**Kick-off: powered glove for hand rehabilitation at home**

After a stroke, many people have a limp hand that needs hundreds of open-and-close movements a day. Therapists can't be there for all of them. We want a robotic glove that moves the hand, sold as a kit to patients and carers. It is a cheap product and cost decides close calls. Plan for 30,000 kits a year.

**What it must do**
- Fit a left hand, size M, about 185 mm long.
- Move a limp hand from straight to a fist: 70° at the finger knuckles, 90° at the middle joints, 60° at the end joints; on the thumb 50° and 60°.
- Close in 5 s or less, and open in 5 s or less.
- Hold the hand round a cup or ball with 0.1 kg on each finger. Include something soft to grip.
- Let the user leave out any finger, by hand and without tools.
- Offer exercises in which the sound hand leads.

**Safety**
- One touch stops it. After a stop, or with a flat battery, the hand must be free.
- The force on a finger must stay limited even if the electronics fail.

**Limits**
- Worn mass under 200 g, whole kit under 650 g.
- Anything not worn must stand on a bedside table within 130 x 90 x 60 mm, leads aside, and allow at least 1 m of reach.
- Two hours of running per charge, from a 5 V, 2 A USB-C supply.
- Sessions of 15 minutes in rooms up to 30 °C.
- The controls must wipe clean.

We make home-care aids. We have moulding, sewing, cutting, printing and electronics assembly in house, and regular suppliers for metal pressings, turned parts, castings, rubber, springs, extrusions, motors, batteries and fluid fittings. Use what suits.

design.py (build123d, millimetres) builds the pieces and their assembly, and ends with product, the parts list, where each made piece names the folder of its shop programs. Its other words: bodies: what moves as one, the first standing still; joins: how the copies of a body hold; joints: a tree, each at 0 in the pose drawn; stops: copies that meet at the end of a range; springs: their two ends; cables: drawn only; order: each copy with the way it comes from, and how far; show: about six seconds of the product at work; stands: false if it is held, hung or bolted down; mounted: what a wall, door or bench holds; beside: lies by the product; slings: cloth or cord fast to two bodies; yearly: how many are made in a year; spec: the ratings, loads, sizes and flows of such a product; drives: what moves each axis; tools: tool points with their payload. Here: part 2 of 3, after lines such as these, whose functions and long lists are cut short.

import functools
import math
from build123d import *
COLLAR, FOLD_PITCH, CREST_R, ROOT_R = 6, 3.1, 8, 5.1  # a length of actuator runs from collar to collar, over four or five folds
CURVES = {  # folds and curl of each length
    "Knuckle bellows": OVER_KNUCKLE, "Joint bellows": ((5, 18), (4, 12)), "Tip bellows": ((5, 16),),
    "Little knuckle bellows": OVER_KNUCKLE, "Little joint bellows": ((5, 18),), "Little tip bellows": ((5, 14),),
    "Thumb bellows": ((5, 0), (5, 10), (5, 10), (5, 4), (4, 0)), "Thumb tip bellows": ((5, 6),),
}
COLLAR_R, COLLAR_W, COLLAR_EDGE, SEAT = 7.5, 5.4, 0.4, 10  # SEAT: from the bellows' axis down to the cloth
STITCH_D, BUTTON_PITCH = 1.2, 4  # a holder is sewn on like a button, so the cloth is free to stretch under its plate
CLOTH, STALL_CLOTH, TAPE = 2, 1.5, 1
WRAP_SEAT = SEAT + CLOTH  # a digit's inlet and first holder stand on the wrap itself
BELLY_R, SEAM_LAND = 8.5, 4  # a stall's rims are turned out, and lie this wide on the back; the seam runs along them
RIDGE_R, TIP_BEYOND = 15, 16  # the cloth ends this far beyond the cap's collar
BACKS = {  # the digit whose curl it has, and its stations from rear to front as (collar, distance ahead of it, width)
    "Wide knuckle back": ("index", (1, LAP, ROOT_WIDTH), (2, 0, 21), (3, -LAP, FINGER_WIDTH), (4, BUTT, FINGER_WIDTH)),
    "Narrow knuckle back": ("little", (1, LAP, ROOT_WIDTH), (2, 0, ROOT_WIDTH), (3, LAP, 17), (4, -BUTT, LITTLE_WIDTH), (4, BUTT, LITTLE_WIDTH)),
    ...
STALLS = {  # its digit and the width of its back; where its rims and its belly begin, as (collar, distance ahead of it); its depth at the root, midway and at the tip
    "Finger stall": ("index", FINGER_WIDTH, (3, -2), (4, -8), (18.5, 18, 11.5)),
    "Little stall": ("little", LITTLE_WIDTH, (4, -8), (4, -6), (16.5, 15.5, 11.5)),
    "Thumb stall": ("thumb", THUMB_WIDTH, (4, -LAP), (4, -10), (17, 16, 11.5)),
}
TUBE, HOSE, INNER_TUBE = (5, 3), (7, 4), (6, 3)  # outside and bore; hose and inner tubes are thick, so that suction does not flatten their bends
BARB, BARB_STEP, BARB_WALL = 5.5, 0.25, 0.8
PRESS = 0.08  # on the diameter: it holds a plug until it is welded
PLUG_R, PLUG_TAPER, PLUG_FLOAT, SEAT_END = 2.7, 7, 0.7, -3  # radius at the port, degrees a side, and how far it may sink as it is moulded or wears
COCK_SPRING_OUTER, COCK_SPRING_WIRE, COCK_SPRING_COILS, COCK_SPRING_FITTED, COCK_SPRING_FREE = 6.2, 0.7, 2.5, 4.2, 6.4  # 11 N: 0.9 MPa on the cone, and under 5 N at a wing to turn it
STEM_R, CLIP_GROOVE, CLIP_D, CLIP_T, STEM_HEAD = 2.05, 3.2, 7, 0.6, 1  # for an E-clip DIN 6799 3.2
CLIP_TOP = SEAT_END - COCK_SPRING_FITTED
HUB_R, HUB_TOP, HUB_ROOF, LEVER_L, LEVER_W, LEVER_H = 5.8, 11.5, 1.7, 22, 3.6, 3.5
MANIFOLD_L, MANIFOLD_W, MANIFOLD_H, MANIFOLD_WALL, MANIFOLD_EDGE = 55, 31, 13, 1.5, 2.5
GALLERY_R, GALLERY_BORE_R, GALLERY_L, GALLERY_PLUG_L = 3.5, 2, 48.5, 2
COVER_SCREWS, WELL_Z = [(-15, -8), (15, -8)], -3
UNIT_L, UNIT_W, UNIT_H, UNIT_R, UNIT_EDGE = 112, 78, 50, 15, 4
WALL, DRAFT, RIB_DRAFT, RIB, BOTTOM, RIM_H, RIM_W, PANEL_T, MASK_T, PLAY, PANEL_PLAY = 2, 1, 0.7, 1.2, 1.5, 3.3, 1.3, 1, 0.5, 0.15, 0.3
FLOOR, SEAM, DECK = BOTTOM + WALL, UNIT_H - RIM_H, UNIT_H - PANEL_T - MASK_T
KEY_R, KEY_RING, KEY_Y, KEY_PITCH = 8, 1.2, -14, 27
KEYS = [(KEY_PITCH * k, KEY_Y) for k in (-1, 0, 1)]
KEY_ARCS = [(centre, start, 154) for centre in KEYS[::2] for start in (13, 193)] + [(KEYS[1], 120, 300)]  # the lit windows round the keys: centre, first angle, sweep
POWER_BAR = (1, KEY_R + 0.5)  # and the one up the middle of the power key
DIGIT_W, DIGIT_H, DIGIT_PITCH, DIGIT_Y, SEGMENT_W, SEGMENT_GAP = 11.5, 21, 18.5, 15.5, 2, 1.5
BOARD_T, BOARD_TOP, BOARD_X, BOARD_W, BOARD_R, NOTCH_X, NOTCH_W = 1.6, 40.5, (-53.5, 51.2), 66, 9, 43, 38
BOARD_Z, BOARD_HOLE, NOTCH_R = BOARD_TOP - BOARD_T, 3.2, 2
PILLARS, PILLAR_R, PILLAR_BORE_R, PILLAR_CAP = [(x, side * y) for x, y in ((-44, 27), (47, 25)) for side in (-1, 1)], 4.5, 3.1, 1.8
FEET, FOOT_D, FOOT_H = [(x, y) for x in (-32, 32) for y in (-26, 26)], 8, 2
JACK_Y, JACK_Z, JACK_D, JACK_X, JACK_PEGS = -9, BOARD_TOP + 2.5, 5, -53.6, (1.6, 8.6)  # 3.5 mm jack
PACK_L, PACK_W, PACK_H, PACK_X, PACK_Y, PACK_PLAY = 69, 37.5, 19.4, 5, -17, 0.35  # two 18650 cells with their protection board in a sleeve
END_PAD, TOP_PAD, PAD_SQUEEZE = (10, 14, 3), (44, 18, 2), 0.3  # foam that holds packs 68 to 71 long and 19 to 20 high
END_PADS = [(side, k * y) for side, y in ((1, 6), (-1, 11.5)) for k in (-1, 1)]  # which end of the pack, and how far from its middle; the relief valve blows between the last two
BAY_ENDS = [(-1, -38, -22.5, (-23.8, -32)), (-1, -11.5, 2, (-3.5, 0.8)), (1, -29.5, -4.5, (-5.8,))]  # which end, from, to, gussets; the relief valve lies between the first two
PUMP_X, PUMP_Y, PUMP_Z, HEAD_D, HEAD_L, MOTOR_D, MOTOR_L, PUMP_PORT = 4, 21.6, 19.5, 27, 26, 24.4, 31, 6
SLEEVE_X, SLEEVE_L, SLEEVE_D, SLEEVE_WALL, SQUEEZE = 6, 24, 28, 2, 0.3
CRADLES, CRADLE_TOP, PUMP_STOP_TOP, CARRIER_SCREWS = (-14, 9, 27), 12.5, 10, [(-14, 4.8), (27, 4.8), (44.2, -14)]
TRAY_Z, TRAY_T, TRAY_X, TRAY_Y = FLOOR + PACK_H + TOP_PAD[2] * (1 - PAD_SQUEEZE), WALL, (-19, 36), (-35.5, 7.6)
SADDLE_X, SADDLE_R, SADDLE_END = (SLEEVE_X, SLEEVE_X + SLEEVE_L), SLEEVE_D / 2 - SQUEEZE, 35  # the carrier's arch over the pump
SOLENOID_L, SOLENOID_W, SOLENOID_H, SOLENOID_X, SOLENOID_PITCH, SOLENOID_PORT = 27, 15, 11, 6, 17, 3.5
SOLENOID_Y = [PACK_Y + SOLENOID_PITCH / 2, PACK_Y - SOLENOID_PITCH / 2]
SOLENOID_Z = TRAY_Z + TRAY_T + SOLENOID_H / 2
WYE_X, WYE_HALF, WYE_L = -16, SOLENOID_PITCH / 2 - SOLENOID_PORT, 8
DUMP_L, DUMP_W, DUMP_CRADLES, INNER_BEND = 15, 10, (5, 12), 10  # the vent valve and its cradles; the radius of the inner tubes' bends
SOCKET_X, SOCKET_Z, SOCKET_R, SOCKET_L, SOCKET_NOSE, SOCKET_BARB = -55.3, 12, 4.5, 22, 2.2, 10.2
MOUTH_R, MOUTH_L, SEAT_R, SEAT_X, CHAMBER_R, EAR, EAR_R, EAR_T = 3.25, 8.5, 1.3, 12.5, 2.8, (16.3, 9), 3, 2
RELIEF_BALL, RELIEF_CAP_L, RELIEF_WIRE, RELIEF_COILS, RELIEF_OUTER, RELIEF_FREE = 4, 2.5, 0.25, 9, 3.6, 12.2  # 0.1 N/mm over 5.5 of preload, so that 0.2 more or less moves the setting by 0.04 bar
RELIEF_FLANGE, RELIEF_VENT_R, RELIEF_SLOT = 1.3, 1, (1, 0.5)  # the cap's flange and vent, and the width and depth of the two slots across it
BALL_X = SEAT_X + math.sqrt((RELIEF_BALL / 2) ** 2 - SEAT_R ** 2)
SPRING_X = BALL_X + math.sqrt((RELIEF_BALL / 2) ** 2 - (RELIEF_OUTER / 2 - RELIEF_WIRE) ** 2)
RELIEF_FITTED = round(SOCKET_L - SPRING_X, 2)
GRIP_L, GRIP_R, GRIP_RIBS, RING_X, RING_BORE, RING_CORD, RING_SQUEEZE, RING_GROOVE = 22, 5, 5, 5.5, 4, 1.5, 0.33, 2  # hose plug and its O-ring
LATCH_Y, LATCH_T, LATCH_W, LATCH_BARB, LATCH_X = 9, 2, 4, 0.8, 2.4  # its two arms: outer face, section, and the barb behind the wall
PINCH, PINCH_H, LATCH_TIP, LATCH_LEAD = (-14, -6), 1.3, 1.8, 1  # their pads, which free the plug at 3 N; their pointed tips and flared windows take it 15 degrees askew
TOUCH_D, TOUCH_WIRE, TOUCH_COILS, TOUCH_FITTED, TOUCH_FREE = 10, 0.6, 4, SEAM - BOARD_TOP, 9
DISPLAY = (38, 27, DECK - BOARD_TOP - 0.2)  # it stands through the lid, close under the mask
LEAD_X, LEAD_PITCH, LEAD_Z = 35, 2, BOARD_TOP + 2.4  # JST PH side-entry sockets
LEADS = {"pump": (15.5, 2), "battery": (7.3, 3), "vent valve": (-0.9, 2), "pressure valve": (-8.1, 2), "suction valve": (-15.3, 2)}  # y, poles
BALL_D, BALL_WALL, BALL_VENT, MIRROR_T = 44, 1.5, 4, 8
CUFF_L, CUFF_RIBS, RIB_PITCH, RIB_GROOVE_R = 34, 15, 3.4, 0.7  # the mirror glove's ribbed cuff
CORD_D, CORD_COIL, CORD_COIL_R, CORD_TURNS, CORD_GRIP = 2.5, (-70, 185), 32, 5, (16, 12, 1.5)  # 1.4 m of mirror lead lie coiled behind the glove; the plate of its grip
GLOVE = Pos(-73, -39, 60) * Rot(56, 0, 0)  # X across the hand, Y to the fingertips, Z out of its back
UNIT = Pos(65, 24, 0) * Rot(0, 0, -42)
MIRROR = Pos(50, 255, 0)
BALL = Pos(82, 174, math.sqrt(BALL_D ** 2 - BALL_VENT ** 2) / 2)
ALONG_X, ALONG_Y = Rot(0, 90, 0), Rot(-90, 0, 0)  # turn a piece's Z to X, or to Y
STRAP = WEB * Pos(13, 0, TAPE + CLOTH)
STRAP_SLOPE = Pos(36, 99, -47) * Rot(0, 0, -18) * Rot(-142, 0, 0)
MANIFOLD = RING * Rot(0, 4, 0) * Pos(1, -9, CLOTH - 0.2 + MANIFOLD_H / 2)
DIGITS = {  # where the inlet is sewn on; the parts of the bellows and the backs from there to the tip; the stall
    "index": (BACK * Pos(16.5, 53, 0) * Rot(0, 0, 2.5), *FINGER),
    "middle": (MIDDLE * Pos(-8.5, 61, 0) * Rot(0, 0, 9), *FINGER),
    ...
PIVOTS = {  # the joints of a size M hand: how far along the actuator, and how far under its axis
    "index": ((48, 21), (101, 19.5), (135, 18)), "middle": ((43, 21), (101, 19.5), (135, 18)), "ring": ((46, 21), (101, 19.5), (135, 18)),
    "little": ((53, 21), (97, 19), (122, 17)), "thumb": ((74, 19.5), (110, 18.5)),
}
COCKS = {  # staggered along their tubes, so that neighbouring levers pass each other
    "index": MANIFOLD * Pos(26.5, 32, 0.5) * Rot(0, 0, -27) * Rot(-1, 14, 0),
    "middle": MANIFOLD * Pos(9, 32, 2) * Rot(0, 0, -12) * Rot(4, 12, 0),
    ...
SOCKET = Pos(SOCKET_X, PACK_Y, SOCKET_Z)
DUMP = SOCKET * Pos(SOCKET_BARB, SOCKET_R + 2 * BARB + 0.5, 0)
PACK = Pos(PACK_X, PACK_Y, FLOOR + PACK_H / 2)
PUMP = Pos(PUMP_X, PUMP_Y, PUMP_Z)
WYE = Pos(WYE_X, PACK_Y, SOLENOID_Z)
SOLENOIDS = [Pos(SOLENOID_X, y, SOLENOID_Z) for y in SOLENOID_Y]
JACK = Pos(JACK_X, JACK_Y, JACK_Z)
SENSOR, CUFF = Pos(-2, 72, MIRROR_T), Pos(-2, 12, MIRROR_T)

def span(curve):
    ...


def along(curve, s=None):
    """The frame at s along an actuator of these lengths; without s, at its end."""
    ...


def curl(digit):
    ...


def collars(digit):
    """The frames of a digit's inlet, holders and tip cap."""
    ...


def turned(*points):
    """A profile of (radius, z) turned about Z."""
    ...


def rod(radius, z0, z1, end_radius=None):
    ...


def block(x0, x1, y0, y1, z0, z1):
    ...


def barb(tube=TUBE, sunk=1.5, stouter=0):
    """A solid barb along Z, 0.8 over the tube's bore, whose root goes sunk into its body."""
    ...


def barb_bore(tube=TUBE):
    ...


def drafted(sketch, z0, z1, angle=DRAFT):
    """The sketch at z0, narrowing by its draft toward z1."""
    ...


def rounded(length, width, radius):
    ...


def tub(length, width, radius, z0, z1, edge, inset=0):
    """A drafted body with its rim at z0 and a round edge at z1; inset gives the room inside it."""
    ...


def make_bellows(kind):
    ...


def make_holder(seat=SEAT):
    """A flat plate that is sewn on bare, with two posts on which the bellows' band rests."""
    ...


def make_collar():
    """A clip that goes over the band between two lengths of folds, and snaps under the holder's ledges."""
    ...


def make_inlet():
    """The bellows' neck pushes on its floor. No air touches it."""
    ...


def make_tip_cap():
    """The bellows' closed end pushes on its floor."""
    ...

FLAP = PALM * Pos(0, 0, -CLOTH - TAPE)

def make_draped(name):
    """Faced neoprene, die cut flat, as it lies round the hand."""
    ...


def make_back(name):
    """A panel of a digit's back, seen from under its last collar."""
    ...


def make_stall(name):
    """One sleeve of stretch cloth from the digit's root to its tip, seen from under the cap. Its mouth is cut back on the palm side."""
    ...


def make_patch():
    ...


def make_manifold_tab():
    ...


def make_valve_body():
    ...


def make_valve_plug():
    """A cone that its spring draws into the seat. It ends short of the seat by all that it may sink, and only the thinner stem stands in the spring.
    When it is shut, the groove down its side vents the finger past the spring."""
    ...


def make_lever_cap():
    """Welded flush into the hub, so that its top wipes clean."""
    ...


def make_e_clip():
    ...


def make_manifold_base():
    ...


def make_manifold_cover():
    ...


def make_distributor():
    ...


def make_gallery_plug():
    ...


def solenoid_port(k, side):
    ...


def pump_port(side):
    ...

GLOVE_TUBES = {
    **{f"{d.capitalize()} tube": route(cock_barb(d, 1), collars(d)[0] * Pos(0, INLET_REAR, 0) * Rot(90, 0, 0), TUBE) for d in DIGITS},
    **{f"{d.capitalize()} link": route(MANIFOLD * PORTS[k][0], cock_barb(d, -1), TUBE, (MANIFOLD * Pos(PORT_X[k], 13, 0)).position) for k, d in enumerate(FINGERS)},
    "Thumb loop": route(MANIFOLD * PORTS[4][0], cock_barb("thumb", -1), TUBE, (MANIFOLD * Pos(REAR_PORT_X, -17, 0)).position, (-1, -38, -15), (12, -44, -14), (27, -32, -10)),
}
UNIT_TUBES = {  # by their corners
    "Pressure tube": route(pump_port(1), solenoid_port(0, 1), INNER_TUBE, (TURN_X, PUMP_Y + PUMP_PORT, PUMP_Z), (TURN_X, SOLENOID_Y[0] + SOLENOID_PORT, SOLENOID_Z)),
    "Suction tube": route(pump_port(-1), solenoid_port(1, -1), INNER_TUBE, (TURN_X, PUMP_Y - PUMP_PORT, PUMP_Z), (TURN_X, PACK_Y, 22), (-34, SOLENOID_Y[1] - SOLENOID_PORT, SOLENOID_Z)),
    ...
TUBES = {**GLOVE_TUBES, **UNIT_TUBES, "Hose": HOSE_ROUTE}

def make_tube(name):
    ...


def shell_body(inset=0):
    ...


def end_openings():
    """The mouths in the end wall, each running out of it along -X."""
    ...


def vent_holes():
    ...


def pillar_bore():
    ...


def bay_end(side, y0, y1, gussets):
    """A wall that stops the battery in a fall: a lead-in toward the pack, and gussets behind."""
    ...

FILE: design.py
def make_lower_shell():
    ear_x, ear_y, ear_z = SOCKET_X + EAR[0], PACK_Y + EAR[1], SOCKET_Z - EAR_T
    with BuildPart() as inside:
        add([Pos(x, 0, 0) * Rot(0, 0, 90) * drafted(rounded(UNIT_W - 3, RIB + 0.3, 0.3), FLOOR - 1, CRADLE_TOP, RIB_DRAFT) for x in CRADLES])
        add(PACK * ALONG_X * Rot(0, 0, 90) * drafted(rounded(PACK_W + 2 * PACK_PLAY, PACK_H + 2 * PACK_PLAY, PACK_H / 2 + PACK_PLAY), -40, 40, 0), mode=Mode.SUBTRACT)
        add(PUMP * ALONG_X * rod(SADDLE_R, -40, 40), mode=Mode.SUBTRACT)
        add([bay_end(*row) for row in BAY_ENDS])
        add([DUMP * Pos(-2, y, -SOCKET_Z) * drafted(rounded(DUMP_W + 7.6, RIB + 0.3, 0.3), FLOOR - 1, CRADLE_TOP, RIB_DRAFT) for y in DUMP_CRADLES])
        add(DUMP * Pos(0, DUMP_L / 2 + 1, 0) * drafted(rounded(DUMP_W + 0.4, DUMP_L, 0.1), 1, -DUMP_W / 2), mode=Mode.SUBTRACT)
        add([Pos(PUMP_X + x, PUMP_Y, 0) * Rot(0, 0, 90) * drafted(rounded(7, RIB + 0.3, 0.3), FLOOR - 1, PUMP_STOP_TOP, RIB_DRAFT) for x in (-HEAD_L - 1, MOTOR_L + 1)])
        with Locations(*PILLARS):
            add(rod(PILLAR_R + 0.55, FLOOR - 1, BOARD_Z, PILLAR_R))
        with Locations(*CARRIER_SCREWS):
            add(rod(2.7, FLOOR - 1, TRAY_Z, 2.4))
        add(Pos(ear_x, ear_y, 0) * rod(2.5, FLOOR - 1, ear_z, 2.4))
        add(tub(UNIT_L, UNIT_W, UNIT_R, SEAM, BOTTOM, UNIT_EDGE, WALL / 2), mode=Mode.INTERSECT)
    with BuildPart() as part:
        add(shell_body())
        add(shell_body(WALL), mode=Mode.SUBTRACT)
        add(inside.part)
        with Locations(*PILLARS):
            add([pillar_bore(), rod(BOARD_HOLE / 2, BOARD_Z - PILLAR_CAP, BOARD_Z)], mode=Mode.SUBTRACT)
        with Locations(*CARRIER_SCREWS):
            add([rod(0.83, TRAY_Z - 7, TRAY_Z, 0.9), rod(1.5, 0, TRAY_Z - 8.5, 1.3)], mode=Mode.SUBTRACT)
        add(Pos(ear_x, ear_y, 0) * rod(0.83, FLOOR + 0.5, ear_z, 0.9), mode=Mode.SUBTRACT)
        with Locations(*FEET):
            add(rod(FOOT_D / 2 + 0.3, 0, FOOT_H), mode=Mode.SUBTRACT)
        add([end_openings(), vent_holes()], mode=Mode.SUBTRACT)
    return part.part


def segment_outlines():
    """The six corners of each of the two digits' fourteen bars."""
    w, outlines = SEGMENT_W / 2, []
    for x in (-DIGIT_PITCH / 2, DIGIT_PITCH / 2):
        bars = [(x, DIGIT_H / 2 * k, 0, DIGIT_W) for k in (-1, 0, 1)] + [(x + DIGIT_W / 2 * i, DIGIT_H / 4 * k, 90, DIGIT_H / 2) for i in (-1, 1) for k in (-1, 1)]
        for u, v, turn, length in bars:
            tip = length / 2 - SEGMENT_GAP
            corners = [(-tip, 0), (w - tip, -w), (tip - w, -w), (tip, 0), (tip - w, w), (w - tip, w)]
            outlines.append([(u - b, DIGIT_Y + v + a) if turn else (u + a, DIGIT_Y + v + b) for a, b in corners])
    return outlines


def segments():
    with BuildSketch() as sketch:
        for corners in segment_outlines():
            Polygon(*corners, align=None)
    return sketch.sketch


def make_upper_shell():
    """Opal polycarbonate, which spreads the light of the keys' lamps. The display stands through it."""
    lip = WALL + PLAY
    with BuildPart() as part:
        add(drafted(rounded(UNIT_L, UNIT_W, UNIT_R), SEAM, UNIT_H))
        chamfer(part.edges().group_by(Axis.Z)[-1], 0.4)
        extrude(Pos(0, 0, DECK) * rounded(UNIT_L - 2 * RIM_W, UNIT_W - 2 * RIM_W, UNIT_R - RIM_W), amount=UNIT_H - DECK, mode=Mode.SUBTRACT)
        add(drafted(rounded(UNIT_L - 2 * lip, UNIT_W - 2 * lip, UNIT_R - lip), SEAM, SEAM - 2.5, 5))  # locating lip
        extrude(Pos(0, 0, SEAM) * rounded(UNIT_L - 2 * lip - 2.6, UNIT_W - 2 * lip - 2.6, UNIT_R - lip - 1.3), amount=-2.5, mode=Mode.SUBTRACT)
        add(block(-UNIT_L / 2, -40, -17, 17, SEAM - 3, SEAM), mode=Mode.SUBTRACT)
        extrude(Pos(0, DIGIT_Y, SEAM) * rounded(DISPLAY[0] + 1.2, DISPLAY[1] + 1.2, 1), amount=RIM_H, mode=Mode.SUBTRACT)
        with Locations(*PILLARS):
            add(rod(2.9, BOARD_TOP, SEAM, 3))
            add(turned((0, BOARD_TOP), (1.5, BOARD_TOP), (1.28, BOARD_TOP + 0.4), (1.2, SEAM + 0.7), (0, SEAM + 0.7)), mode=Mode.SUBTRACT)
    return part.part


PANEL_INSET = RIM_W + PANEL_PLAY
PANEL_SIZE = (UNIT_L - 2 * PANEL_INSET, UNIT_W - 2 * PANEL_INSET, UNIT_R - PANEL_INSET)


def make_panel():
    """One closed sheet that wipes clean, smoked so that unlit bars stay dark."""
    with BuildPart() as part:
        extrude(rounded(*PANEL_SIZE), amount=PANEL_T)
    return part.part


def make_light_mask():
    """Lets light through at the digits' bars and the keys' rings only."""
    with BuildPart() as part:
        with BuildSketch():
            RectangleRounded(*PANEL_SIZE)
            add(segments(), mode=Mode.SUBTRACT)
            for centre, start, sweep_angle in KEY_ARCS:
                with BuildLine(mode=Mode.PRIVATE) as line:
                    CenterArc(centre, KEY_R, start, sweep_angle)
                SlotArc(line.edge(), KEY_RING, mode=Mode.SUBTRACT)
            with Locations((0, KEY_Y + sum(POWER_BAR) / 2)):
                SlotCenterToCenter(POWER_BAR[1] - POWER_BAR[0], KEY_RING, rotation=90, mode=Mode.SUBTRACT)
        extrude(amount=MASK_T)
    return part.part


# ================================================================ pump unit: inside
HOOK_W, HOOK_T, HOOK_BARB, HOOK_WINDOW, HOOK_X = 5, 1.2, 0.5, 2, (SOLENOID_X + 10, SOLENOID_X + 20)
HOOKS = [(x, y, side) for y in SOLENOID_Y for x, side in zip(HOOK_X, (-1, 1))]


def hook_window(x, y, side):
    """The room under a hook's barb, which the mould's core forms through the tray."""
    top, low = SOLENOID_Z + SOLENOID_H / 2 + 0.05, TRAY_Z - 1
    grow = 2 * (top - low) * math.tan(math.radians(RIB_DRAFT))
    with BuildSketch() as plan:
        Rectangle(HOOK_W + 0.4 + grow, HOOK_WINDOW + grow)
    return Pos(x, y + side * (SOLENOID_W / 2 + 0.05 - HOOK_WINDOW / 2), 0) * drafted(plan.sketch, low, top, RIB_DRAFT)


def make_carrier():
    """Clamps battery and pump, and holds the two solenoid valves by snap hooks."""
    top, tip, end = TRAY_Z + TRAY_T, SOLENOID_Z + SOLENOID_H / 2 + 0.05, Vector(20, 0).rotate(Axis.Z, SADDLE_END)
    with BuildPart() as part:
        add(Pos(sum(TRAY_X) / 2, sum(TRAY_Y) / 2, 0) * drafted(rounded(TRAY_X[1] - TRAY_X[0], TRAY_Y[1] - TRAY_Y[0], 2), TRAY_Z, top))
        add(Pos(*CARRIER_SCREWS[-1], 0) * Pos(-5, 0, 0) * drafted(rounded(18, 8, 4), TRAY_Z, top))
        with BuildSketch(Plane.YZ.offset(SADDLE_X[0])):
            with Locations((PUMP_Y, PUMP_Z)):
                Circle(SADDLE_R + TRAY_T)
                Circle(SADDLE_R, mode=Mode.SUBTRACT)
            Polygon((0, TRAY_Z), (PUMP_Y - 5, TRAY_Z), (PUMP_Y, PUMP_Z), (PUMP_Y + end.X, PUMP_Z + end.Y), (PUMP_Y + end.X, PUMP_Z + 20), (0, PUMP_Z + 20), align=None, mode=Mode.INTERSECT)
        extrude(amount=SADDLE_X[1] - SADDLE_X[0])
        for x, y, side in HOOKS:
            with BuildPart():
                with BuildSketch(Plane.YZ.offset(x)):
                    outline = [(0, top), (HOOK_T + 0.3, top), (HOOK_T - 0.1, tip + 1.1), (0.1, tip + 1.1), (-HOOK_BARB, tip + 0.3), (-HOOK_BARB, tip), (0, tip)]
                    Polygon(*[(y + side * (SOLENOID_W / 2 + 0.05 + u), z) for u, z in outline[::side]], align=None)
                extrude(amount=HOOK_W, both=True)
                add(Pos(x, y, 0) * drafted(rounded(HOOK_W, 30, 1), top, tip + 2, RIB_DRAFT), mode=Mode.INTERSECT)
            add(hook_window(x, y, side), mode=Mode.SUBTRACT)
        add([Pos(SOLENOID_X + SOLENOID_L / 2 + way * (SOLENOID_L / 2 + 0.7), y, 0) * Rot(0, 0, 90) * drafted(rounded(10, RIB, 0.3), top, top + 2) for way in (-1, 1) for y in SOLENOID_Y])
        with Locations(*CARRIER_SCREWS):
            add(rod(1.25, TRAY_Z, top), mode=Mode.SUBTRACT)
    return part.part


def make_pad(length, width, thickness):
    with BuildPart() as part:
        extrude(rounded(length, width, 2), amount=thickness)
    return part.part


def make_pump_sleeve():
    with BuildPart() as part:
        with BuildSketch():
            Circle(SLEEVE_D / 2)
            Circle(SLEEVE_D / 2 - SLEEVE_WALL, mode=Mode.SUBTRACT)
        extrude(amount=SLEEVE_L)
    return part.part


def socket_bore():
    """From the mouth for the hose plug, past the branches of the two barbs, to the relief valve's seat and chamber."""
    return turned((0, 0), (MOUTH_R + 0.5, 0), (MOUTH_R, 0.8), (MOUTH_R, MOUTH_L), (SEAT_R, MOUTH_L), (SEAT_R, SEAT_X), (CHAMBER_R - 0.12, SEAT_X),
                  (CHAMBER_R, SOCKET_L - RELIEF_CAP_L), (CHAMBER_R, SOCKET_L - 0.3), (CHAMBER_R + 0.3, SOCKET_L), (0, SOCKET_L))


def make_air_socket():
    branches = [Pos(SOCKET_BARB, 0, 0), Pos(SOCKET_BARB, 0, 0) * ALONG_Y]  # up to the Y connector, and across to the vent valve
    with BuildPart() as part:
        add(ALONG_X * turned((0, 0), (SOCKET_R - 0.3, 0), (SOCKET_R, 0.3), (SOCKET_R, SOCKET_NOSE), (SOCKET_R + 1.3, SOCKET_NOSE), (SOCKET_R + 1.3, SOCKET_NOSE + 1.4), (SOCKET_R, SOCKET_NOSE + 1.5), (SOCKET_R, SOCKET_L), (0, SOCKET_L)))
        add([branch * Pos(0, 0, SOCKET_R) * barb() for branch in branches])
        add(Pos(EAR[0], EAR[1] - EAR_R, 0) * Rot(0, 0, 90) * drafted(rounded(4 * EAR_R, 2 * EAR_R, EAR_R), 0, -EAR_T))
        add([ALONG_X * socket_bore(), *(branch * rod(barb_bore(), 0, 12) for branch in branches), Pos(*EAR, 0) * rod(1.25, -EAR_T, 0)], mode=Mode.SUBTRACT)
    return part.part


def make_relief_cap():
    """Its cup centres the spring. The air that lifts the ball leaves through its vent, and sideways through the slots if anything lies against it."""
    r, bore = CHAMBER_R + PRESS / 2, RELIEF_OUTER / 2 + 0.2
    with BuildPart() as part:
        add(turned((RELIEF_VENT_R, 0), (bore, 0), (bore + 0.05, -RELIEF_CAP_L), (r - 0.3, -RELIEF_CAP_L), (r, 0.3 - RELIEF_CAP_L), (r, 0), (r + 1, 0), (r + 1, RELIEF_FLANGE), (RELIEF_VENT_R + 0.05, RELIEF_FLANGE)))
        add([Rot(0, 0, turn) * drafted(rounded(4 * r, RELIEF_SLOT[0], 0.1), RELIEF_FLANGE, RELIEF_FLANGE - RELIEF_SLOT[1], 3) for turn in (45, 135)], mode=Mode.SUBTRACT)
    return part.part


def make_coil(outer, wire, length):
    with BuildPart() as part:
        with BuildSketch():
            Circle(outer / 2)
            Circle(outer / 2 - wire, mode=Mode.SUBTRACT)
        extrude(amount=length)
    return part.part


def make_sphere(diameter):
    with BuildPart() as part:
        Sphere(diameter / 2)
    return part.part


def make_ball():
    with BuildPart() as part:
        Sphere(BALL_D / 2)
        Sphere(BALL_D / 2 - BALL_WALL, mode=Mode.SUBTRACT)
        add(rod(BALL_VENT / 2, -BALL_D, 0), mode=Mode.SUBTRACT)
        fillet(part.faces().filter_by(GeomType.CYLINDER).edges().sort_by(Axis.Z)[-1], 1)
    return part.part


def hose_plug_bore():
    r = barb_bore(HOSE)
    return turned((0, -GRIP_L - BARB), (r, -GRIP_L - BARB), (r - 0.2, -GRIP_L / 3), (r, MOUTH_L), (0, MOUTH_L))


def make_hose_plug():
    """Z points into the socket. Its last rib stops on the case, and two arms catch behind the wall; pinched, they let go."""
    r, groove, ribs = MOUTH_R - 0.1, MOUTH_R - RING_CORD + RING_SQUEEZE, []
    near, far, inner = RING_X - RING_GROOVE / 2, RING_X + RING_GROOVE / 2, LATCH_Y - LATCH_T
    for k in range(GRIP_RIBS):
        z, rib = -GRIP_L + k * (GRIP_L - 1.7) / (GRIP_RIBS - 1), GRIP_R + 0.5 * (k == GRIP_RIBS - 1)
        ribs += [(r, z), (rib, z + 0.1), (rib, z + 1.3), (r, z + 1.4)]
    nose = [(r, near), (groove, near), (groove, far), (r, far), (r, MOUTH_L - 1), (r - 0.5, MOUTH_L - 0.5), (0, MOUTH_L - 0.5)]
    tip = LATCH_X + 2.4
    with BuildPart() as part:
        with BuildSketch(Plane.YZ):
            Polygon((2, -GRIP_L), (LATCH_Y - 1, -GRIP_L), (LATCH_Y, 1 - GRIP_L), (LATCH_Y, PINCH[0] - 1), (LATCH_Y + PINCH_H, PINCH[0]), (LATCH_Y + PINCH_H, PINCH[1]), (LATCH_Y, PINCH[1] + 1),
                    (LATCH_Y, LATCH_X), (LATCH_Y + LATCH_BARB, LATCH_X), (LATCH_Y + LATCH_BARB, LATCH_X + 0.4), (inner + 1.4, tip),
                    (inner + 0.4, tip), (inner, tip - 1), (inner, 3 - GRIP_L), (inner - 0.6, 2.4 - GRIP_L), (2, 2.4 - GRIP_L), align=None)
            mirror(about=Plane.YZ)
        extrude(amount=LATCH_W / 2, both=True)
        with BuildSketch(Plane.XZ):
            half = [(LATCH_W / 2, -GRIP_L), (LATCH_W / 2, LATCH_X + 0.4), (LATCH_TIP / 2, tip)]
            Polygon(*half, *[(-x, z) for x, z in half[::-1]], align=None)
        extrude(amount=2 * LATCH_Y, both=True, mode=Mode.INTERSECT)
        add(turned((0, -GRIP_L), *ribs, *nose))
        add(Pos(0, 0, -GRIP_L) * Rot(180, 0, 0) * barb(HOSE))
        add(hose_plug_bore(), mode=Mode.SUBTRACT)
    return part.part


def make_board():
    with BuildPart() as part:
        with BuildSketch():
            with Locations((sum(BOARD_X) / 2, 0)):
                RectangleRounded(BOARD_X[1] - BOARD_X[0], BOARD_W, BOARD_R)
            with Locations((NOTCH_X + 10, 0)):
                RectangleRounded(20, NOTCH_W, NOTCH_R, mode=Mode.SUBTRACT)  # the leads come up here
            with Locations(*PILLARS):
                Circle(BOARD_HOLE / 2, mode=Mode.SUBTRACT)
            with Locations(*((JACK_X + x, JACK_Y) for x in JACK_PEGS)):
                Circle(0.75, mode=Mode.SUBTRACT)
        extrude(amount=BOARD_T)
    return part.part


# ================================================================ bought parts
def make_pump_motor():
    with BuildPart() as part:
        add(ALONG_X * turned((1.03, 0), (MOTOR_D / 2, 0), (MOTOR_D / 2, MOTOR_L - 0.6), (MOTOR_D / 2 - 0.6, MOTOR_L), (3.2, MOTOR_L), (3.2, MOTOR_L + 1.2), (0, MOTOR_L + 1.2), (0, MOTOR_L - 1), (1.03, MOTOR_L - 1),
                             (1.03, MOTOR_L - 4), (8.3, MOTOR_L - 4), (8.3, 3), (1.03, 3)))
        add([block(MOTOR_L, MOTOR_L + 3, y - 1, y + 1, 4.7, 5.3) for y in (-7, 0)])  # terminals
    return part.part


def make_pump_rotor():
    """Armature, shaft and the eccentric that rocks the diaphragm's three cups."""
    with BuildPart() as part:
        add(ALONG_X * turned((0, -6), (3.8, -6), (3.8, -0.2), (1, -0.2), (1, 3.2), (8, 3.2), (8, MOTOR_L - 4.2), (1, MOTOR_L - 4.2), (1, MOTOR_L - 1.2), (0, MOTOR_L - 1.2)))
        add(Pos(-5, 0, 2.2) * Rot(0, -105, 0) * rod(0.75, 0, 7))
    return part.part


def make_pump_head():
    """Crank cup, diaphragm carrier, valve plate and cover, with the outlet beside the inlet."""
    r = HEAD_D / 2
    with BuildPart() as part:
        add(ALONG_X * turned((0, -HEAD_L), (r - 1, -HEAD_L), (r, 1 - HEAD_L), (r, -21), (r - 0.4, -20.8), (r, -20.6), (r, -13), (r - 0.4, -12.8), (r, -12.6), (r, 0), (r - 2, 0), (r - 2, -13), (0, -13)))
        with Locations(Pos(-13, 0, 0) * Rot(0, -90, 0)):
            with PolarLocations(6.2, 3):
                add(rod(5, 0, 7), mode=Mode.SUBTRACT)  # a stroke of 3.1 gives 0.73 mL a turn
        for side in (-1, 1):
            add(PUMP.inverse() * pump_port(side) * barb())
            add(PUMP.inverse() * pump_port(side) * rod(barb_bore(), -4, BARB), mode=Mode.SUBTRACT)
    return part.part


def make_solenoid_valve():
    """It joins the pump's barb either to the glove's barb or to the pipe at its rear, which is open to the room."""
    w, h = SOLENOID_W / 2, SOLENOID_H / 2
    with BuildPart() as part:
        add(block(0, SOLENOID_L, -w, w, -h, h))
        add([block(8, SOLENOID_L - 1, 1 - w, w - 1, z, z + 1) for z in (-h, h - 1)], mode=Mode.SUBTRACT)
        add(ALONG_X * rod(1.5, SOLENOID_L, SOLENOID_L + 4))
        add(ALONG_X * rod(0.9, SOLENOID_L - 2, SOLENOID_L + 4), mode=Mode.SUBTRACT)
        add([block(SOLENOID_L, SOLENOID_L + 2, y - 0.6, y + 0.6, 3.7, 4.3) for y in (-3, 3)])  # terminals
        for y in (-SOLENOID_PORT, SOLENOID_PORT):
            add(Pos(0, y, 0) * Rot(0, -90, 0) * barb())
            add(Pos(0, y, 0) * Rot(0, -90, 0) * rod(barb_bore(), -4, BARB), mode=Mode.SUBTRACT)
    return part.part


def make_vent_valve():
    """Y along it. Without current it joins its barb to the pipe at its rear, which is open to the room."""
    w = DUMP_W / 2
    with BuildPart() as part:
        add([block(-w, w, 0, DUMP_L, -w, w), Rot(90, 0, 0) * barb(), ALONG_Y * rod(1.5, DUMP_L, DUMP_L + 2)])
        add([block(-w + 1, w - 1, 4, DUMP_L - 1, w - 1, w), Rot(90, 0, 0) * rod(barb_bore(), -3, BARB), ALONG_Y * rod(0.9, DUMP_L - 2, DUMP_L + 2)], mode=Mode.SUBTRACT)
        add([block(x - 0.6, x + 0.6, DUMP_L, DUMP_L + 2, 3.2, 3.8) for x in (-2.5, 2.5)])  # terminals
    return part.part


def make_wye():
    ports = [Rot(0, -90, 0), *(Pos(WYE_L, y, 0) * ALONG_X for y in (-WYE_HALF, WYE_HALF))]
    with BuildPart() as part:
        with BuildSketch() as plan:
            Polygon((0, -3), (3, -WYE_HALF - 3), (WYE_L, -WYE_HALF - 3), (WYE_L, WYE_HALF + 3), (3, WYE_HALF + 3), (0, 3), align=None)
            fillet(plan.vertices(), 0.8)
        extrude(amount=2.5, both=True)
        add([port * barb() for port in ports])
        add([port * rod(barb_bore(), -WYE_L / 2 - 0.9, BARB) for port in ports] + [Pos(WYE_L / 2 + 0.5, 0, 0) * ALONG_Y * rod(1.1, -WYE_HALF - 1, WYE_HALF + 1)], mode=Mode.SUBTRACT)
    return part.part


def make_battery():
    with BuildPart() as part:
        with BuildSketch(Plane.YZ):
            SlotOverall(PACK_W, PACK_H)
        extrude(amount=PACK_L / 2, both=True)
        fillet(part.edges().filter_by(lambda e: abs(e.center().X) > PACK_L / 2 - 0.1), 1)
    return part.part


def make_display():
    with BuildPart() as part:
        Box(*DISPLAY, align=(Align.CENTER, Align.CENTER, Align.MIN))
        extrude(Pos(0, -DIGIT_Y, DISPLAY[2]) * segments(), amount=-0.5, mode=Mode.SUBTRACT)
    return part.part


def make_jack():
    with BuildPart() as part:
        add([block(0, 12, -3, 3, -2.5, 2.5), ALONG_X * rod(JACK_D / 2 - 0.05, -2.2, 0), *(Pos(x, 0, 0) * rod(0.6, -3.5, -2.5) for x in JACK_PEGS)])
        add(ALONG_X * rod(1.75, -2.2, 11.9), mode=Mode.SUBTRACT)
    return part.part


def make_jack_plug():
    with BuildPart() as part:
        add(ALONG_X * turned((0, -26), (1.8, -26), (2.4, -19), (3.5, -18), (3.5, -3), (3, -2.4), (1.76, -2.4), (1.76, 9), (1.3, 9.6), (1.6, 10.6), (0.6, 11.6), (0, 11.6)))
    return part.part


def make_lead_socket(poles):
    w = (poles * LEAD_PITCH + 1.9) / 2
    with BuildPart() as part:
        add(block(0, 7.6, -w, w, -2.4, 2.4))
        add([block(2.6, 7.6, 0.5 - w, w - 0.5, -1.7, 1.7), block(4, 7.6, -0.7, 0.7, 0, 2.4)], mode=Mode.SUBTRACT)
    return part.part


def make_lead_plug(poles):
    w = (poles * LEAD_PITCH + 1.9) / 2
    with BuildPart() as part:
        add([block(2.6, 7.6, 0.49 - w, w - 0.49, -1.71, 1.71), block(7.6, 9.4, -w, w, -2.2, 2.2), block(4.2, 7.6, -0.6, 0.6, 0, 2.3)])
    return part.part


def make_screw(d, length):
    head, high = {2.2: (4.2, 1.83), 2.9: (5.5, 2.41)}[d]
    with BuildPart() as part:
        add(turned((0, -length), (0.1 * d, -length), (d / 2, 0.8 * d - length), (d / 2, 0), (head / 2, 0), (head / 2, 0.58 * high), (head / 3, high), (0, high)))
        with Locations((0, 0, high)):
            for turn in (0, 90):
                Box(0.5 * head, 0.5, 1.6, rotation=(0, 0, turn), mode=Mode.SUBTRACT)
    return part.part


def make_foot():
    with BuildPart() as part:
        add(rod(FOOT_D / 2 - 0.65, -FOOT_H, 0, FOOT_D / 2))
    return part.part


def make_o_ring():
    with BuildPart() as part:
        Torus((RING_BORE + RING_CORD) / 2, RING_CORD / 2)
    return part.part


MIRROR_FINGERS = [(-27, 88, 14, 46), (-10, 96, 3, 60), (7, 98, -1, 66), (24, 94, -9, 60), (22, 56, -58, 52)]  # root, heading, length
MIRROR_PALM = [(-29, 0), (29, 0), (29, 36), (35, 60), (33, 102), (7, 110), (-20, 104), (-36, 92), (-35, 60), (-29, 36)]


def make_mirror_glove():
    with BuildPart() as part:
        with BuildSketch() as plan:
            Polygon(*MIRROR_PALM, align=None)
            fillet(plan.vertices(), 5)
        extrude(amount=MIRROR_T)
        fillet(part.edges().filter_by(Plane.XY), 3.5)
        for x, y, heading, length in MIRROR_FINGERS:
            with BuildPart(mode=Mode.PRIVATE) as finger:
                with BuildSketch():
                    SlotCenterPoint((length / 2 - 4, 0), (length - 8, 0), 15.6)
                extrude(amount=MIRROR_T - 0.4)
                fillet(finger.edges().filter_by(Plane.XY), 3.4)
            add(Pos(x, y, 0.2) * Rot(0, 0, 90 + heading) * finger.part)
        add(Pos(0, 0, MIRROR_T / 2) * ALONG_Y * drafted(rounded(50, 4, 2), 0, 85, 0), mode=Mode.SUBTRACT)
        with BuildSketch(Plane.XZ):
            with Locations((0, MIRROR_T / 2)):
                with GridLocations(RIB_PITCH, MIRROR_T, CUFF_RIBS, 2):
                    Circle(RIB_GROOVE_R)
        extrude(amount=-CUFF_L, mode=Mode.SUBTRACT)
    return part.part


def make_cord_grip():
    """Moulded on the mirror lead, with a wing at each side that is stitched to the cuff."""
    width, length, thick = CORD_GRIP
    with BuildPart() as part:
        extrude(rounded(width, length, 3), amount=thick)
        with BuildSketch(Plane.XZ):
            with Locations((0, CORD_D)):
                Circle(CORD_D - 0.2)
        extrude(amount=length / 2, both=True)
        with Locations((0, 0, CORD_D)):
            Cylinder(CORD_D / 2, length, rotation=(90, 0, 0), mode=Mode.SUBTRACT)
        with GridLocations(width - 5, length / 2, 2, 2):
            Cylinder(STITCH_D / 2, 2 * thick, mode=Mode.SUBTRACT)
    return part.part


def make_palm_switch():
    with BuildPart() as part:
        add(tub(24, 16, 6, 0, 4, 1.5))
        add(rod(4.5, 4, 5, 4))
    return part.part


# ================================================================ where each copy stands
PLACES = {}


def lay(piece, place):
    """Notes a copy's place, and gives its name."""
    PLACES.setdefault(piece, []).append(place)
    return f"{piece}-{len(PLACES[piece])}"


def place_of(copy):
    piece, _, number = copy.rpartition("-")
    return PLACES[piece][int(number) - 1]


COPIES, VALVES = {}, {}
for digit, (_, kinds, backs, stall) in DIGITS.items():
    frames = [GLOVE * frame for frame in collars(digit)]
    starts = [sum(len(CURVES[kind]) for kind in kinds[:n]) for n in range(len(kinds))]
    COPIES[digit] = {
        "sewn": [lay("Inlet", frames[0]), lay("Root holder", frames[1]), *(lay("Holder", frame) for frame in frames[2:-1]), lay("Tip cap", frames[-1])],
        "collars": {k: lay("Collar", frames[k]) for k in range(1, len(frames) - 1)},
        "bellows": [lay(kind, frames[k]) for kind, k in zip(kinds, starts)],
        "backs": [lay(name, frames[BACKS[name][-1][0]] * Pos(0, 0, -SEAT)) for name in backs],
        "stall": lay(stall, frames[-1] * Pos(0, 0, -SEAT)),
    }
    cock = GLOVE * COCKS[digit]
    VALVES[digit] = [lay("Valve body", cock), lay("Valve plug", cock), lay("Valve spring", cock * Pos(0, 0, CLIP_TOP)), lay("E-clip", cock * Pos(0, 0, CLIP_TOP - CLIP_T)), lay("Lever cap", cock * Pos(0, 0, HUB_TOP))]

PATCH_Y = 60
FLIP = Rot(180, 0, 0)

if __name__ == "__main__":
    def copies(piece, part):
        return [place * part for place in PLACES[piece]]

    patch, solenoid, gallery_plug, end_pad = make_patch(), make_solenoid_valve(), make_gallery_plug(), make_pad(*END_PAD)
    short_screw, case_screw, rubber_foot, valve_tube = make_screw(2.2, 6.5), make_screw(2.9, 9.5), make_foot(), make_tube("Valve tube")
    touch_spring, lead_socket, lead_plug = make_coil(TOUCH_D, TOUCH_WIRE, TOUCH_FITTED), make_lead_socket(2), make_lead_plug(2)
    assembly = Compound(children=[
        GLOVE * make_draped("Hand wrap"),  # Hand wrap-1
        GLOVE * make_draped("Web strap"),  # Web strap-1
        GLOVE * make_draped("Palm strap"),  # Palm strap-1
        GLOVE * FLAP * Pos(-1, 24, 0) * Rot(0, 0, 90) * patch,  # Hook tape-1
        GLOVE * STRAP * Pos(-2, PATCH_Y, -CLOTH - TAPE) * Rot(0, 0, 90) * patch,  # Hook tape-2
        GLOVE * STRAP * Pos(0, PATCH_Y, 0) * Rot(0, 0, 90) * patch,  # Tab patch-1
        GLOVE * MANIFOLD * Pos(0, 6, -MANIFOLD_H / 2 - CLOTH) * Rot(0, 0, 90) * make_manifold_tab(),  # Manifold tab-1
        *copies("Wide knuckle back", make_back("Wide knuckle back")),  # Wide knuckle back
        *copies("Narrow knuckle back", make_back("Narrow knuckle back")),  # Narrow knuckle back
        *copies("Gusset", make_back("Gusset")),  # Gusset
        *copies("Tip back", make_back("Tip back")),  # Tip back
        *copies("Little tip back", make_back("Little tip back")),  # Little tip back
        *copies("Thumb knuckle back", make_back("Thumb knuckle back")),  # Thumb knuckle back
        *copies("Thumb gusset", make_back("Thumb gusset")),  # Thumb gusset
        *copies("Thumb tip back", make_back("Thumb tip back")),  # Thumb tip back
        *copies("Finger stall", make_stall("Finger stall")),  # Finger stall
        *copies("Little stall", make_stall("Little stall")),  # Little stall
        *copies("Thumb stall", make_stall("Thumb stall")),  # Thumb stall
        *copies("Knuckle bellows", make_bellows("Knuckle bellows")),  # Knuckle bellows
        *copies("Joint bellows", make_bellows("Joint bellows")),  # Joint bellows
        *copies("Tip bellows", make_bellows("Tip bellows")),  # Tip bellows
        *copies("Little knuckle bellows", make_bellows("Little knuckle bellows")),  # Little knuckle bellows
        *copies("Little joint bellows", make_bellows("Little joint bellows")),  # Little joint bellows
        *copies("Little tip bellows", make_bellows("Little tip bellows")),  # Little tip bellows
        *copies("Thumb bellows", make_bellows("Thumb bellows")),  # Thumb bellows
        *copies("Thumb tip bellows", make_bellows("Thumb tip bellows")),  # Thumb tip bellows
        *copies("Inlet", make_inlet()),  # Inlet
        *copies("Root holder", make_holder(WRAP_SEAT)),  # Root holder
        *copies("Holder", make_holder()),  # Holder

        *copies("Collar", make_collar()),  # Collar
        *copies("Tip cap", make_tip_cap()),  # Tip cap
        *copies("Valve body", make_valve_body()),  # Valve body
        *copies("Valve plug", make_valve_plug()),  # Valve plug
        *copies("Valve spring", make_coil(COCK_SPRING_OUTER, COCK_SPRING_WIRE, COCK_SPRING_FITTED)),  # Valve spring
        *copies("E-clip", make_e_clip()),  # E-clip
        *copies("Lever cap", make_lever_cap()),  # Lever cap
        GLOVE * MANIFOLD * make_manifold_base(),  # Manifold base-1
        GLOVE * MANIFOLD * make_manifold_cover(),  # Manifold cover-1
        GLOVE * MANIFOLD * make_distributor(),  # Distributor-1
        *[GLOVE * MANIFOLD * Rot(0, turn, 0) * Pos(0, 0, GALLERY_L / 2) * gallery_plug for turn in (90, -90)],  # Gallery plug
        *[GLOVE * MANIFOLD * Pos(x, y, WELL_Z) * FLIP * short_screw for x, y in COVER_SCREWS],  # Small screw
        GLOVE * TUBES["Index tube"][0] * make_tube("Index tube"),  # Index tube-1
        GLOVE * TUBES["Middle tube"][0] * make_tube("Middle tube"),  # Middle tube-1
        GLOVE * TUBES["Ring tube"][0] * make_tube("Ring tube"),  # Ring tube-1
        GLOVE * TUBES["Little tube"][0] * make_tube("Little tube"),  # Little tube-1
        GLOVE * TUBES["Thumb tube"][0] * make_tube("Thumb tube"),  # Thumb tube-1
        GLOVE * TUBES["Index link"][0] * make_tube("Index link"),  # Index link-1
        GLOVE * TUBES["Middle link"][0] * make_tube("Middle link"),  # Middle link-1
        GLOVE * TUBES["Ring link"][0] * make_tube("Ring link"),  # Ring link-1
        GLOVE * TUBES["Little link"][0] * make_tube("Little link"),  # Little link-1
        GLOVE * TUBES["Thumb loop"][0] * make_tube("Thumb loop"),  # Thumb loop-1
        TUBES["Hose"][0] * make_tube("Hose"),  # Hose-1
        UNIT * SOCKET * ALONG_X * make_hose_plug(),  # Hose plug-1
        UNIT * SOCKET * Pos(RING_X, 0, 0) * ALONG_X * make_o_ring(),  # O-ring-1
        UNIT * make_lower_shell(),  # Lower shell-1
        UNIT * make_upper_shell(),  # Upper shell-1
        UNIT * Pos(0, 0, DECK) * make_light_mask(),  # Light mask-1
        UNIT * Pos(0, 0, DECK + MASK_T) * make_panel(),  # Panel-1
        *[UNIT * Pos(x, y, FOOT_H) * rubber_foot for x, y in FEET],  # Foot
        *[UNIT * Pos(x, y, BOARD_Z - PILLAR_CAP) * FLIP * case_screw for x, y in PILLARS],  # Case screw
        UNIT * Pos(0, 0, BOARD_Z) * make_board(),  # Board-1
        UNIT * Pos(0, DIGIT_Y, BOARD_TOP) * make_display(),  # Display-1
        *[UNIT * Pos(x, y, BOARD_TOP) * touch_spring for x, y in KEYS],  # Touch spring
        UNIT * JACK * make_jack(),  # Jack-1
        *[UNIT * Pos(LEAD_X, y, LEAD_Z) * lead_socket for y, poles in LEADS.values() if poles == 2],  # Lead socket
        *[UNIT * Pos(LEAD_X, y, LEAD_Z) * lead_plug for y, poles in LEADS.values() if poles == 2],  # Lead plug
        UNIT * Pos(LEAD_X, LEADS["battery"][0], LEAD_Z) * make_lead_socket(3),  # Battery socket-1
        UNIT * Pos(LEAD_X, LEADS["battery"][0], LEAD_Z) * make_lead_plug(3),  # Battery plug-1
        UNIT * PACK * make_battery(),  # Battery-1
        *[UNIT * PACK * Pos(0, y, 0) * Rot(0, 90 * side, 90) * Pos(0, 0, PACK_L / 2) * end_pad for side, y in END_PADS],  # End pad
        UNIT * PACK * Pos(0, 0, PACK_H / 2) * make_pad(*TOP_PAD),  # Top pad-1
        UNIT * PUMP * make_pump_motor(),  # Pump motor-1
        UNIT * PUMP * make_pump_rotor(),  # Pump rotor-1
        UNIT * PUMP * make_pump_head(),  # Pump head-1
        UNIT * Pos(SLEEVE_X, PUMP_Y, PUMP_Z) * ALONG_X * make_pump_sleeve(),  # Pump sleeve-1
        UNIT * make_carrier(),  # Carrier-1
        *[UNIT * Pos(x, y, TRAY_Z + TRAY_T) * short_screw for x, y in CARRIER_SCREWS],  # Small screw
        UNIT * SOLENOIDS[0] * solenoid,  # Pressure solenoid-1
        UNIT * SOLENOIDS[1] * solenoid,  # Suction solenoid-1
        UNIT * DUMP * make_vent_valve(),  # Vent solenoid-1
        UNIT * TUBES["Vent tube"][0] * make_tube("Vent tube"),  # Vent tube-1
        UNIT * WYE * make_wye(),  # Y connector-1
        UNIT * TUBES["Pressure tube"][0] * make_tube("Pressure tube"),  # Pressure tube-1
        UNIT * TUBES["Suction tube"][0] * make_tube("Suction tube"),  # Suction tube-1
        UNIT * TUBES["Feed tube"][0] * make_tube("Feed tube"),  # Feed tube-1
        *[UNIT * solenoid_port(k, side) * valve_tube for k, side in ((0, -1), (1, 1))],  # Valve tube
        UNIT * SOCKET * make_air_socket(),  # Air socket-1
        UNIT * SOCKET * Pos(*EAR, 0) * short_screw,  # Small screw-6
        UNIT * SOCKET * Pos(BALL_X, 0, 0) * make_sphere(RELIEF_BALL),  # Relief ball-1
        UNIT * SOCKET * Pos(SPRING_X, 0, 0) * ALONG_X * make_coil(RELIEF_OUTER, RELIEF_WIRE, RELIEF_FITTED),  # Relief spring-1
        UNIT * SOCKET * Pos(SOCKET_L, 0, 0) * ALONG_X * make_relief_cap(),  # Relief cap-1
        UNIT * JACK * make_jack_plug(),  # Jack plug-1
        MIRROR * make_mirror_glove(),  # Mirror glove-1
        MIRROR * SENSOR * make_palm_switch(),  # Palm switch-1
        MIRROR * CUFF * make_cord_grip(),  # Cord grip-1
        BALL * make_ball(),  # Ball-1
    ])


# ================================================================ the product
def made(material, finish, **more):
    return {"material": material, "finish": finish, **more}


def bought(name, material, finish, grams, **more):
    return {"bought": name, "material": material, "finish": finish, "grams": grams, **more}


def point(place, x=0, y=0, z=0):
    return [round(v, 3) for v in (place * Pos(x, y, z)).position]


def way(place, x=0, y=0, z=0):
    return [round(v, 4) for v in ((place * Pos(x, y, z)).position - place.position).normalized()]


def put(names, place, direction, travel):
    return {"put": [names] if isinstance(names, str) else list(names), "from": way(place, *direction), "travel": travel}


def threaded(*names):
    return [{"put": [name], "in_place": "threaded"} for name in names]


def several(piece, count):
    return [f"{piece}-{k + 1}" for k in range(count)]


BLACK, ORANGE, WHITE, BLACK_CLOTH, ORANGE_CLOTH = "#141414 plastic", "#ff9550 plastic", "white plastic", "#1b1b1d fabric", "#f2793a fabric"
PUMP_NAME = "diaphragm air pump with 370 motor, 7.4 V 7 W, 4.5 L/min, +130 / -70 kPa"
pieces = {
    **{name: made("fabric", BLACK_CLOTH) for name in ("Hand wrap", "Web strap", "Hook tape", "Tab patch", "Manifold tab")},  # wrap, straps and stalls are faced foam neoprene
    **{name: made("fabric", ORANGE_CLOTH) for name in ("Palm strap", *STALLS)},
    **{name: made("foam", ORANGE_CLOTH) for name in BACKS},  # foam neoprene with stretch nylon on both faces: 9 N lengthens a back by a quarter
    **{name: made("PP", BLACK) for name in ("Root holder", "Holder", "Collar", "Hose plug", "Air socket", "Relief cap")},
    "Inlet": made("ABS", BLACK), "Tip cap": made("ABS", BLACK), "Valve body": made("LDPE", BLACK),  # the soft seat beds on its plug, under a film of silicone grease
    **{name: made("PP", WHITE) for name in ("Distributor", "Gallery plug")},
    "Valve plug": made("acetal (POM)", WHITE), "Lever cap": made("acetal (POM)", WHITE), "Valve spring": made("stainless steel 304", "stainless steel"),
    "Manifold base": made("ABS", ORANGE), "Manifold cover": made("ABS", ORANGE),
    "Lower shell": made("ABS", BLACK), "Upper shell": made("PC", WHITE), "Carrier": made("ABS", "grey plastic"),
    "Panel": made("acrylic", "clear"), "Light mask": made("PET", "#38383a plastic"), "End pad": made("foam", "black rubber"), "Top pad": made("foam", "black rubber"),  # all four self-adhesive
    "Board": made("FR4", "green"), "Pump sleeve": made("rubber EPDM", "black rubber"), "Ball": made("PVC", "#ff8412 plastic"),  # the ball's PVC is plasticised
    "Relief spring": made("stainless steel 304", "stainless steel"), "Touch spring": made("spring steel", "nickel"),
}
for name, piece in pieces.items():
    piece["folder"] = {"Tab patch": "hook_tape"}.get(name, name.lower().replace(" ", "_"))
pieces |= {
    **{name: {"bought": f"blow-moulded TPU glove bellows {2 * CREST_R} x {span(curl(digit)):.0f}, 90 Shore A, closed tip and barbed neck, leak tested", "material": "TPU", "finish": "#1a1a1a plastic"}
       for digit, row in DIGITS.items() for name in row[1]},
    **{name: {"bought": "soft PVC tube 5 x 3", "material": "rubber", "finish": "black rubber", "tube": TUBE[0]} for name in GLOVE_TUBES},
    **{name: {"bought": "silicone tube 6 x 3", "material": "silicone", "finish": "#dfe3e4 rubber", "tube": INNER_TUBE[0]} for name in UNIT_TUBES},
    "Hose": {"bought": "soft PVC hose 7 x 4", "material": "rubber", "finish": "black rubber", "tube": HOSE[0]},
    "Small screw": {"bought": "TAPPING 2.2x6.5"}, "Case screw": {"bought": "TAPPING 2.9x9.5"}, "Foot": {"bought": "FOOT 8x2"}, "O-ring": {"bought": "ORING 4x1.5"}, "Relief ball": {"bought": "BALL 4"}, "E-clip": {"bought": "DIN6799 3.2"},
    "Pump motor": bought(PUMP_NAME, "steel", "zinc steel", 32), "Pump rotor": bought(PUMP_NAME, "steel", "copper", 16), "Pump head": bought(PUMP_NAME, "acetal (POM)", "#efe9d2 plastic", 14),
    "Pressure solenoid": bought("three-way solenoid air valve, normally closed between its barbs, 7.4 V 1.1 W, 1.5 bar", "steel", "zinc steel", 15),
    "Suction solenoid": bought("three-way solenoid air valve, normally open between its barbs, 7.4 V 1.1 W, 1.5 bar", "steel", "zinc steel", 15),
    "Vent solenoid": bought("two-way solenoid vent valve, normally open, 7.4 V 0.5 W, 1.5 bar", "steel", "zinc steel", 6),
    "Y connector": bought("barbed Y connector for 3 mm bore", "PP", WHITE, 0.6),
    "Battery": bought("lithium-ion pack of two 18650 cells, 7.4 V 3000 mAh, with protection circuit and NTC thermistor 100k B4100", "PVC", "#2a62c8 plastic", 95),
    "Display": bought("two-digit white LED display module, common cathode", "ABS", "#d8d8d8 plastic", 6),
    "Jack": bought("3.5 mm jack socket PJ-320D", "PA6", BLACK, 0.6), "Jack plug": bought("3.5 mm jack plug", "PVC", BLACK, 2),
    "Lead socket": bought("JST PH socket, 2 poles, 2 A", "PA6", "#f1ecdc plastic", 0.2), "Lead plug": bought("JST PH plug, 2 poles, 2 A", "PA6", WHITE, 0.1),
    "Battery socket": bought("JST PH socket, 3 poles, 2 A", "PA6", "#f1ecdc plastic", 0.3), "Battery plug": bought("JST PH plug, 3 poles, 2 A", "PA6", WHITE, 0.15),
    "Mirror glove": bought("knitted stretch glove, size M", "fabric", "#131316 fabric", 25), "Palm switch": bought("flat momentary push switch 5 V 50 mA", "ABS", BLACK, 3),
    "Cord grip": bought("sew-on strain relief for a 2.5 mm lead", "PVC", BLACK, 0.5),
}

# The body "hand" is all that stands still: the glove's back on its wearer's hand, and the pump unit on the table, which only the hose ties to it
bodies, joins, joints, stops, slings, springs, drives, tools, order = {"hand": ["Hand wrap-1"]}, [], [], [], [], [], [], [], []
UP, DOWN, AHEAD, BEHIND, RIGHT, LEFT = (0, 0, 1), (0, 0, -1), (0, 1, 0), (0, -1, 0), (1, 0, 0), (-1, 0, 0)

# ---------------------------------------------------------------- the glove's body
WRIST = GLOVE * MANIFOLD
# The two hook tapes are sewn to one side each, and close on the wrap's looped face; that closure is not listed
joins += [[a, b, "sew"] for a, b in (("Hook tape-1", "Hand wrap-1"), ("Web strap-1", "Palm strap-1"), ("Palm strap-1", "Hand wrap-1"), ("Hook tape-2", "Web strap-1"), ("Tab patch-1", "Web strap-1"),
                                     ("Manifold tab-1", "Hand wrap-1"), ("Manifold base-1", "Manifold tab-1"))]
order += [{"put": ["Hand wrap-1"]}, {"put": ["Hook tape-1"], "from": way(GLOVE * FLAP, *LEFT), "travel": 30},
          {"group": "strap", "steps": [{"put": ["Web strap-1"]}, put("Hook tape-2", GLOVE * STRAP, DOWN, 6), put("Tab patch-1", GLOVE * STRAP, UP, 10), put("Palm strap-1", GLOVE * STRAP_SLOPE, UP, 40)]},
          put("@strap", GLOVE, AHEAD, 100), put("Manifold tab-1", WRIST, UP, 10)]

# ---------------------------------------------------------------- digits
# The wearer's finger is the skeleton, and its joints are the pivots. Air pushes the collars apart; the stall holds the back down on all three bones, and the finger curls. Suction straightens it.
# On a finger that does not yield, the cloth stretches instead: the tip moves on by up to 23, but the stall's mouth only by 14, so that it stays behind the middle joint and the finger in it.
# A fist asks 56 of a finger's actuator and 59 of the little finger's. The backs stretch from their seams with the wrap on, so that five or six lengths share it: 7 to 13 each, of the 21 at which five folds lie flat.
# A collar holds the bellows at every band. At 40 MPa no free length squirms under 1.37 bar, which is a third over the relief's setting and more than the pump gives.
PEAK, RATED, LITTLE_RATED = 0.15, 0.12, 0.08  # N m at each joint: as posed, and at three quarters of a fist. A full fist leaves 0.04, and the little finger stops 5 degrees short of it
STROKE = 4  # seconds from straight to fist with all five valves open: a limp hand is shut at 0.9 bar, after 165 mL of room air from a flow that falls from 4.5 to 1.4 L/min. Opening to -0.6 bar takes 2.3 s
FINGER_JOINTS = [("knuckle", 70), ("middle joint", 90), ("end joint", 60)]  # name, full range
THUMB_JOINTS = [("knuckle", 50), ("end joint", 60)]
for digit, (_, kinds, names, _) in DIGITS.items():
    sewn, clips, bellows, backs, stall = COPIES[digit].values()
    curve, frames, rows = curl(digit), [GLOVE * frame for frame in collars(digit)], THUMB_JOINTS if digit == "thumb" else FINGER_JOINTS
    pivots = [frames[0] * along(curve, s) * Pos(0, 0, -depth) for s, depth in PIVOTS[digit]]
    finger_end = frames[-1] * Pos(0, TIP_BEYOND - SEAM_LAND, 1 - PIVOTS[digit][-1][1])
    bones = [frames[0].y_axis.direction, *(b.position - a.position for a, b in zip(pivots, [*pivots[1:], finger_end]))]
    firsts = [math.ceil(s / span(curve) * len(curve)) for s, _ in PIVOTS[digit]] + [len(frames)]  # the first collar beyond each joint
    knuckle, gusset, tip = backs
    parent = "hand"
    for n, ((name, full), flexing) in enumerate(zip(rows, backs)):
        joint, child, posed = f"{digit} {name}", f"{digit} link {n + 1}", round(bones[n].get_angle(bones[n + 1]))
        carried = range(firsts[n], firsts[n + 1])
        bodies[child] = [flexing, *(sewn[k] for k in carried), *(clips[k] for k in carried if k in clips), *bellows[n + 1:n + 2]]
        joints.append({"name": joint, "type": "hinge", "on": parent, "moves": child, "at": point(pivots[n]), "axis": way(pivots[n], *LEFT), "range": [-posed, full - posed], "flexes": flexing})
        slings.append([bellows[n], parent, child])
        drives.append({"joint": joint, "by": [bellows[n], flexing], "rated": LITTLE_RATED if digit == "little" else RATED, "peak": PEAK, "speed": round(full / STROKE)})
        parent = child
    bodies[parent] += [tip] * (digit == "thumb")
    bodies[f"{digit} link 1"].append(stall)
    slings.append([stall, f"{digit} link 1", parent])
    on_knuckle, on_tip = BACKS[names[0]][2][0], BACKS[names[2]][1][0]  # the first collars that stand on these backs
    joins += [[copy, "Hand wrap-1" if k < on_knuckle else knuckle if k < on_tip else tip, "sew"] for k, copy in enumerate(sewn)] + [[clip, sewn[k], "snap"] for k, clip in clips.items()]
    joins += [[a, b, "sew"] for a, b in ((knuckle, "Hand wrap-1"), (gusset, knuckle), (gusset, tip), (stall, knuckle), (stall, tip))]
    joins += [[bellows[0], sewn[0], "glue"], [bellows[-1], sewn[-1], "glue"]]  # solvent cement, which holds the ends against suction and seals nothing
    tools.append({"on": sewn[-1], "at": point(finger_end), "payload_kg": 0.1})
    order += [{"group": digit, "steps": [{"put": [knuckle]}, *(put(copy, place_of(copy), side, 30) for copy, side in ((gusset, DOWN), (tip, UP), (stall, DOWN)))]},
              put("@" + digit, frames[0], AHEAD if digit == "thumb" else UP, 70)]
# Every seam is sewn flat on bare cloth. Only then are the fittings tacked on through their holes, with the stall drawn over a narrow horn. Each bellows is pushed short and let into its two cups; the collars come last.
order += [put(copy, place_of(copy), UP, 20) for copy_of in COPIES.values() for copy in copy_of["sewn"]] + [put("Manifold base-1", WRIST, UP, 15)]
for copy_of in COPIES.values():
    order += [{"put": copy_of["bellows"], "in_place": "threaded"}, *(put(copy, place_of(copy), UP, 20) for copy in copy_of["collars"].values())]

# ---------------------------------------------------------------- hand valves: open with the lever along the tube
VALVE_STEPS = {}
for digit, (body, plug, spring, clip, cap) in VALVES.items():
    cock, name = place_of(body), f"{digit} valve"
    bodies[name + " plug"] = [plug, clip, cap]
    springs.append({"copy": spring, "from": ["hand", point(cock, z=SEAT_END)], "to": [name + " plug", point(cock, z=CLIP_TOP)]})
    joints.append({"name": name, "type": "hinge", "on": "hand", "moves": name + " plug", "at": point(cock), "axis": way(cock, *UP), "range": [0, 90], "holds_by": [plug, body]})
    stops += [{"joint": name, "at": at, "between": [plug, body]} for at in (0, 90)]
    feed, tube = "Thumb loop-1" if digit == "thumb" else f"{digit.capitalize()} link-1", f"{digit.capitalize()} tube-1"
    joins += [[clip, plug, "snap"], [cap, plug, "weld"], [feed, "Distributor-1", "press"], [feed, body, "press"], [tube, body, "press"], [tube, COPIES[digit]["bellows"][0], "press"]]
    VALVE_STEPS[digit] = [{"group": name, "steps": [{"put": [plug]}, put(cap, cock, UP, 6), put(body, cock, DOWN, 20), put(spring, cock, DOWN, 8), put(clip, cock, LEFT, 8)]}, put("@" + name, cock, BEHIND if digit == "thumb" else AHEAD, 12)]

# ---------------------------------------------------------------- manifold
joins += [[plug, "Distributor-1", "weld"] for plug in several("Gallery plug", 2)] + [["Hose-1", "Distributor-1", "press"], ["Hose-1", "Hose plug-1", "press"]]
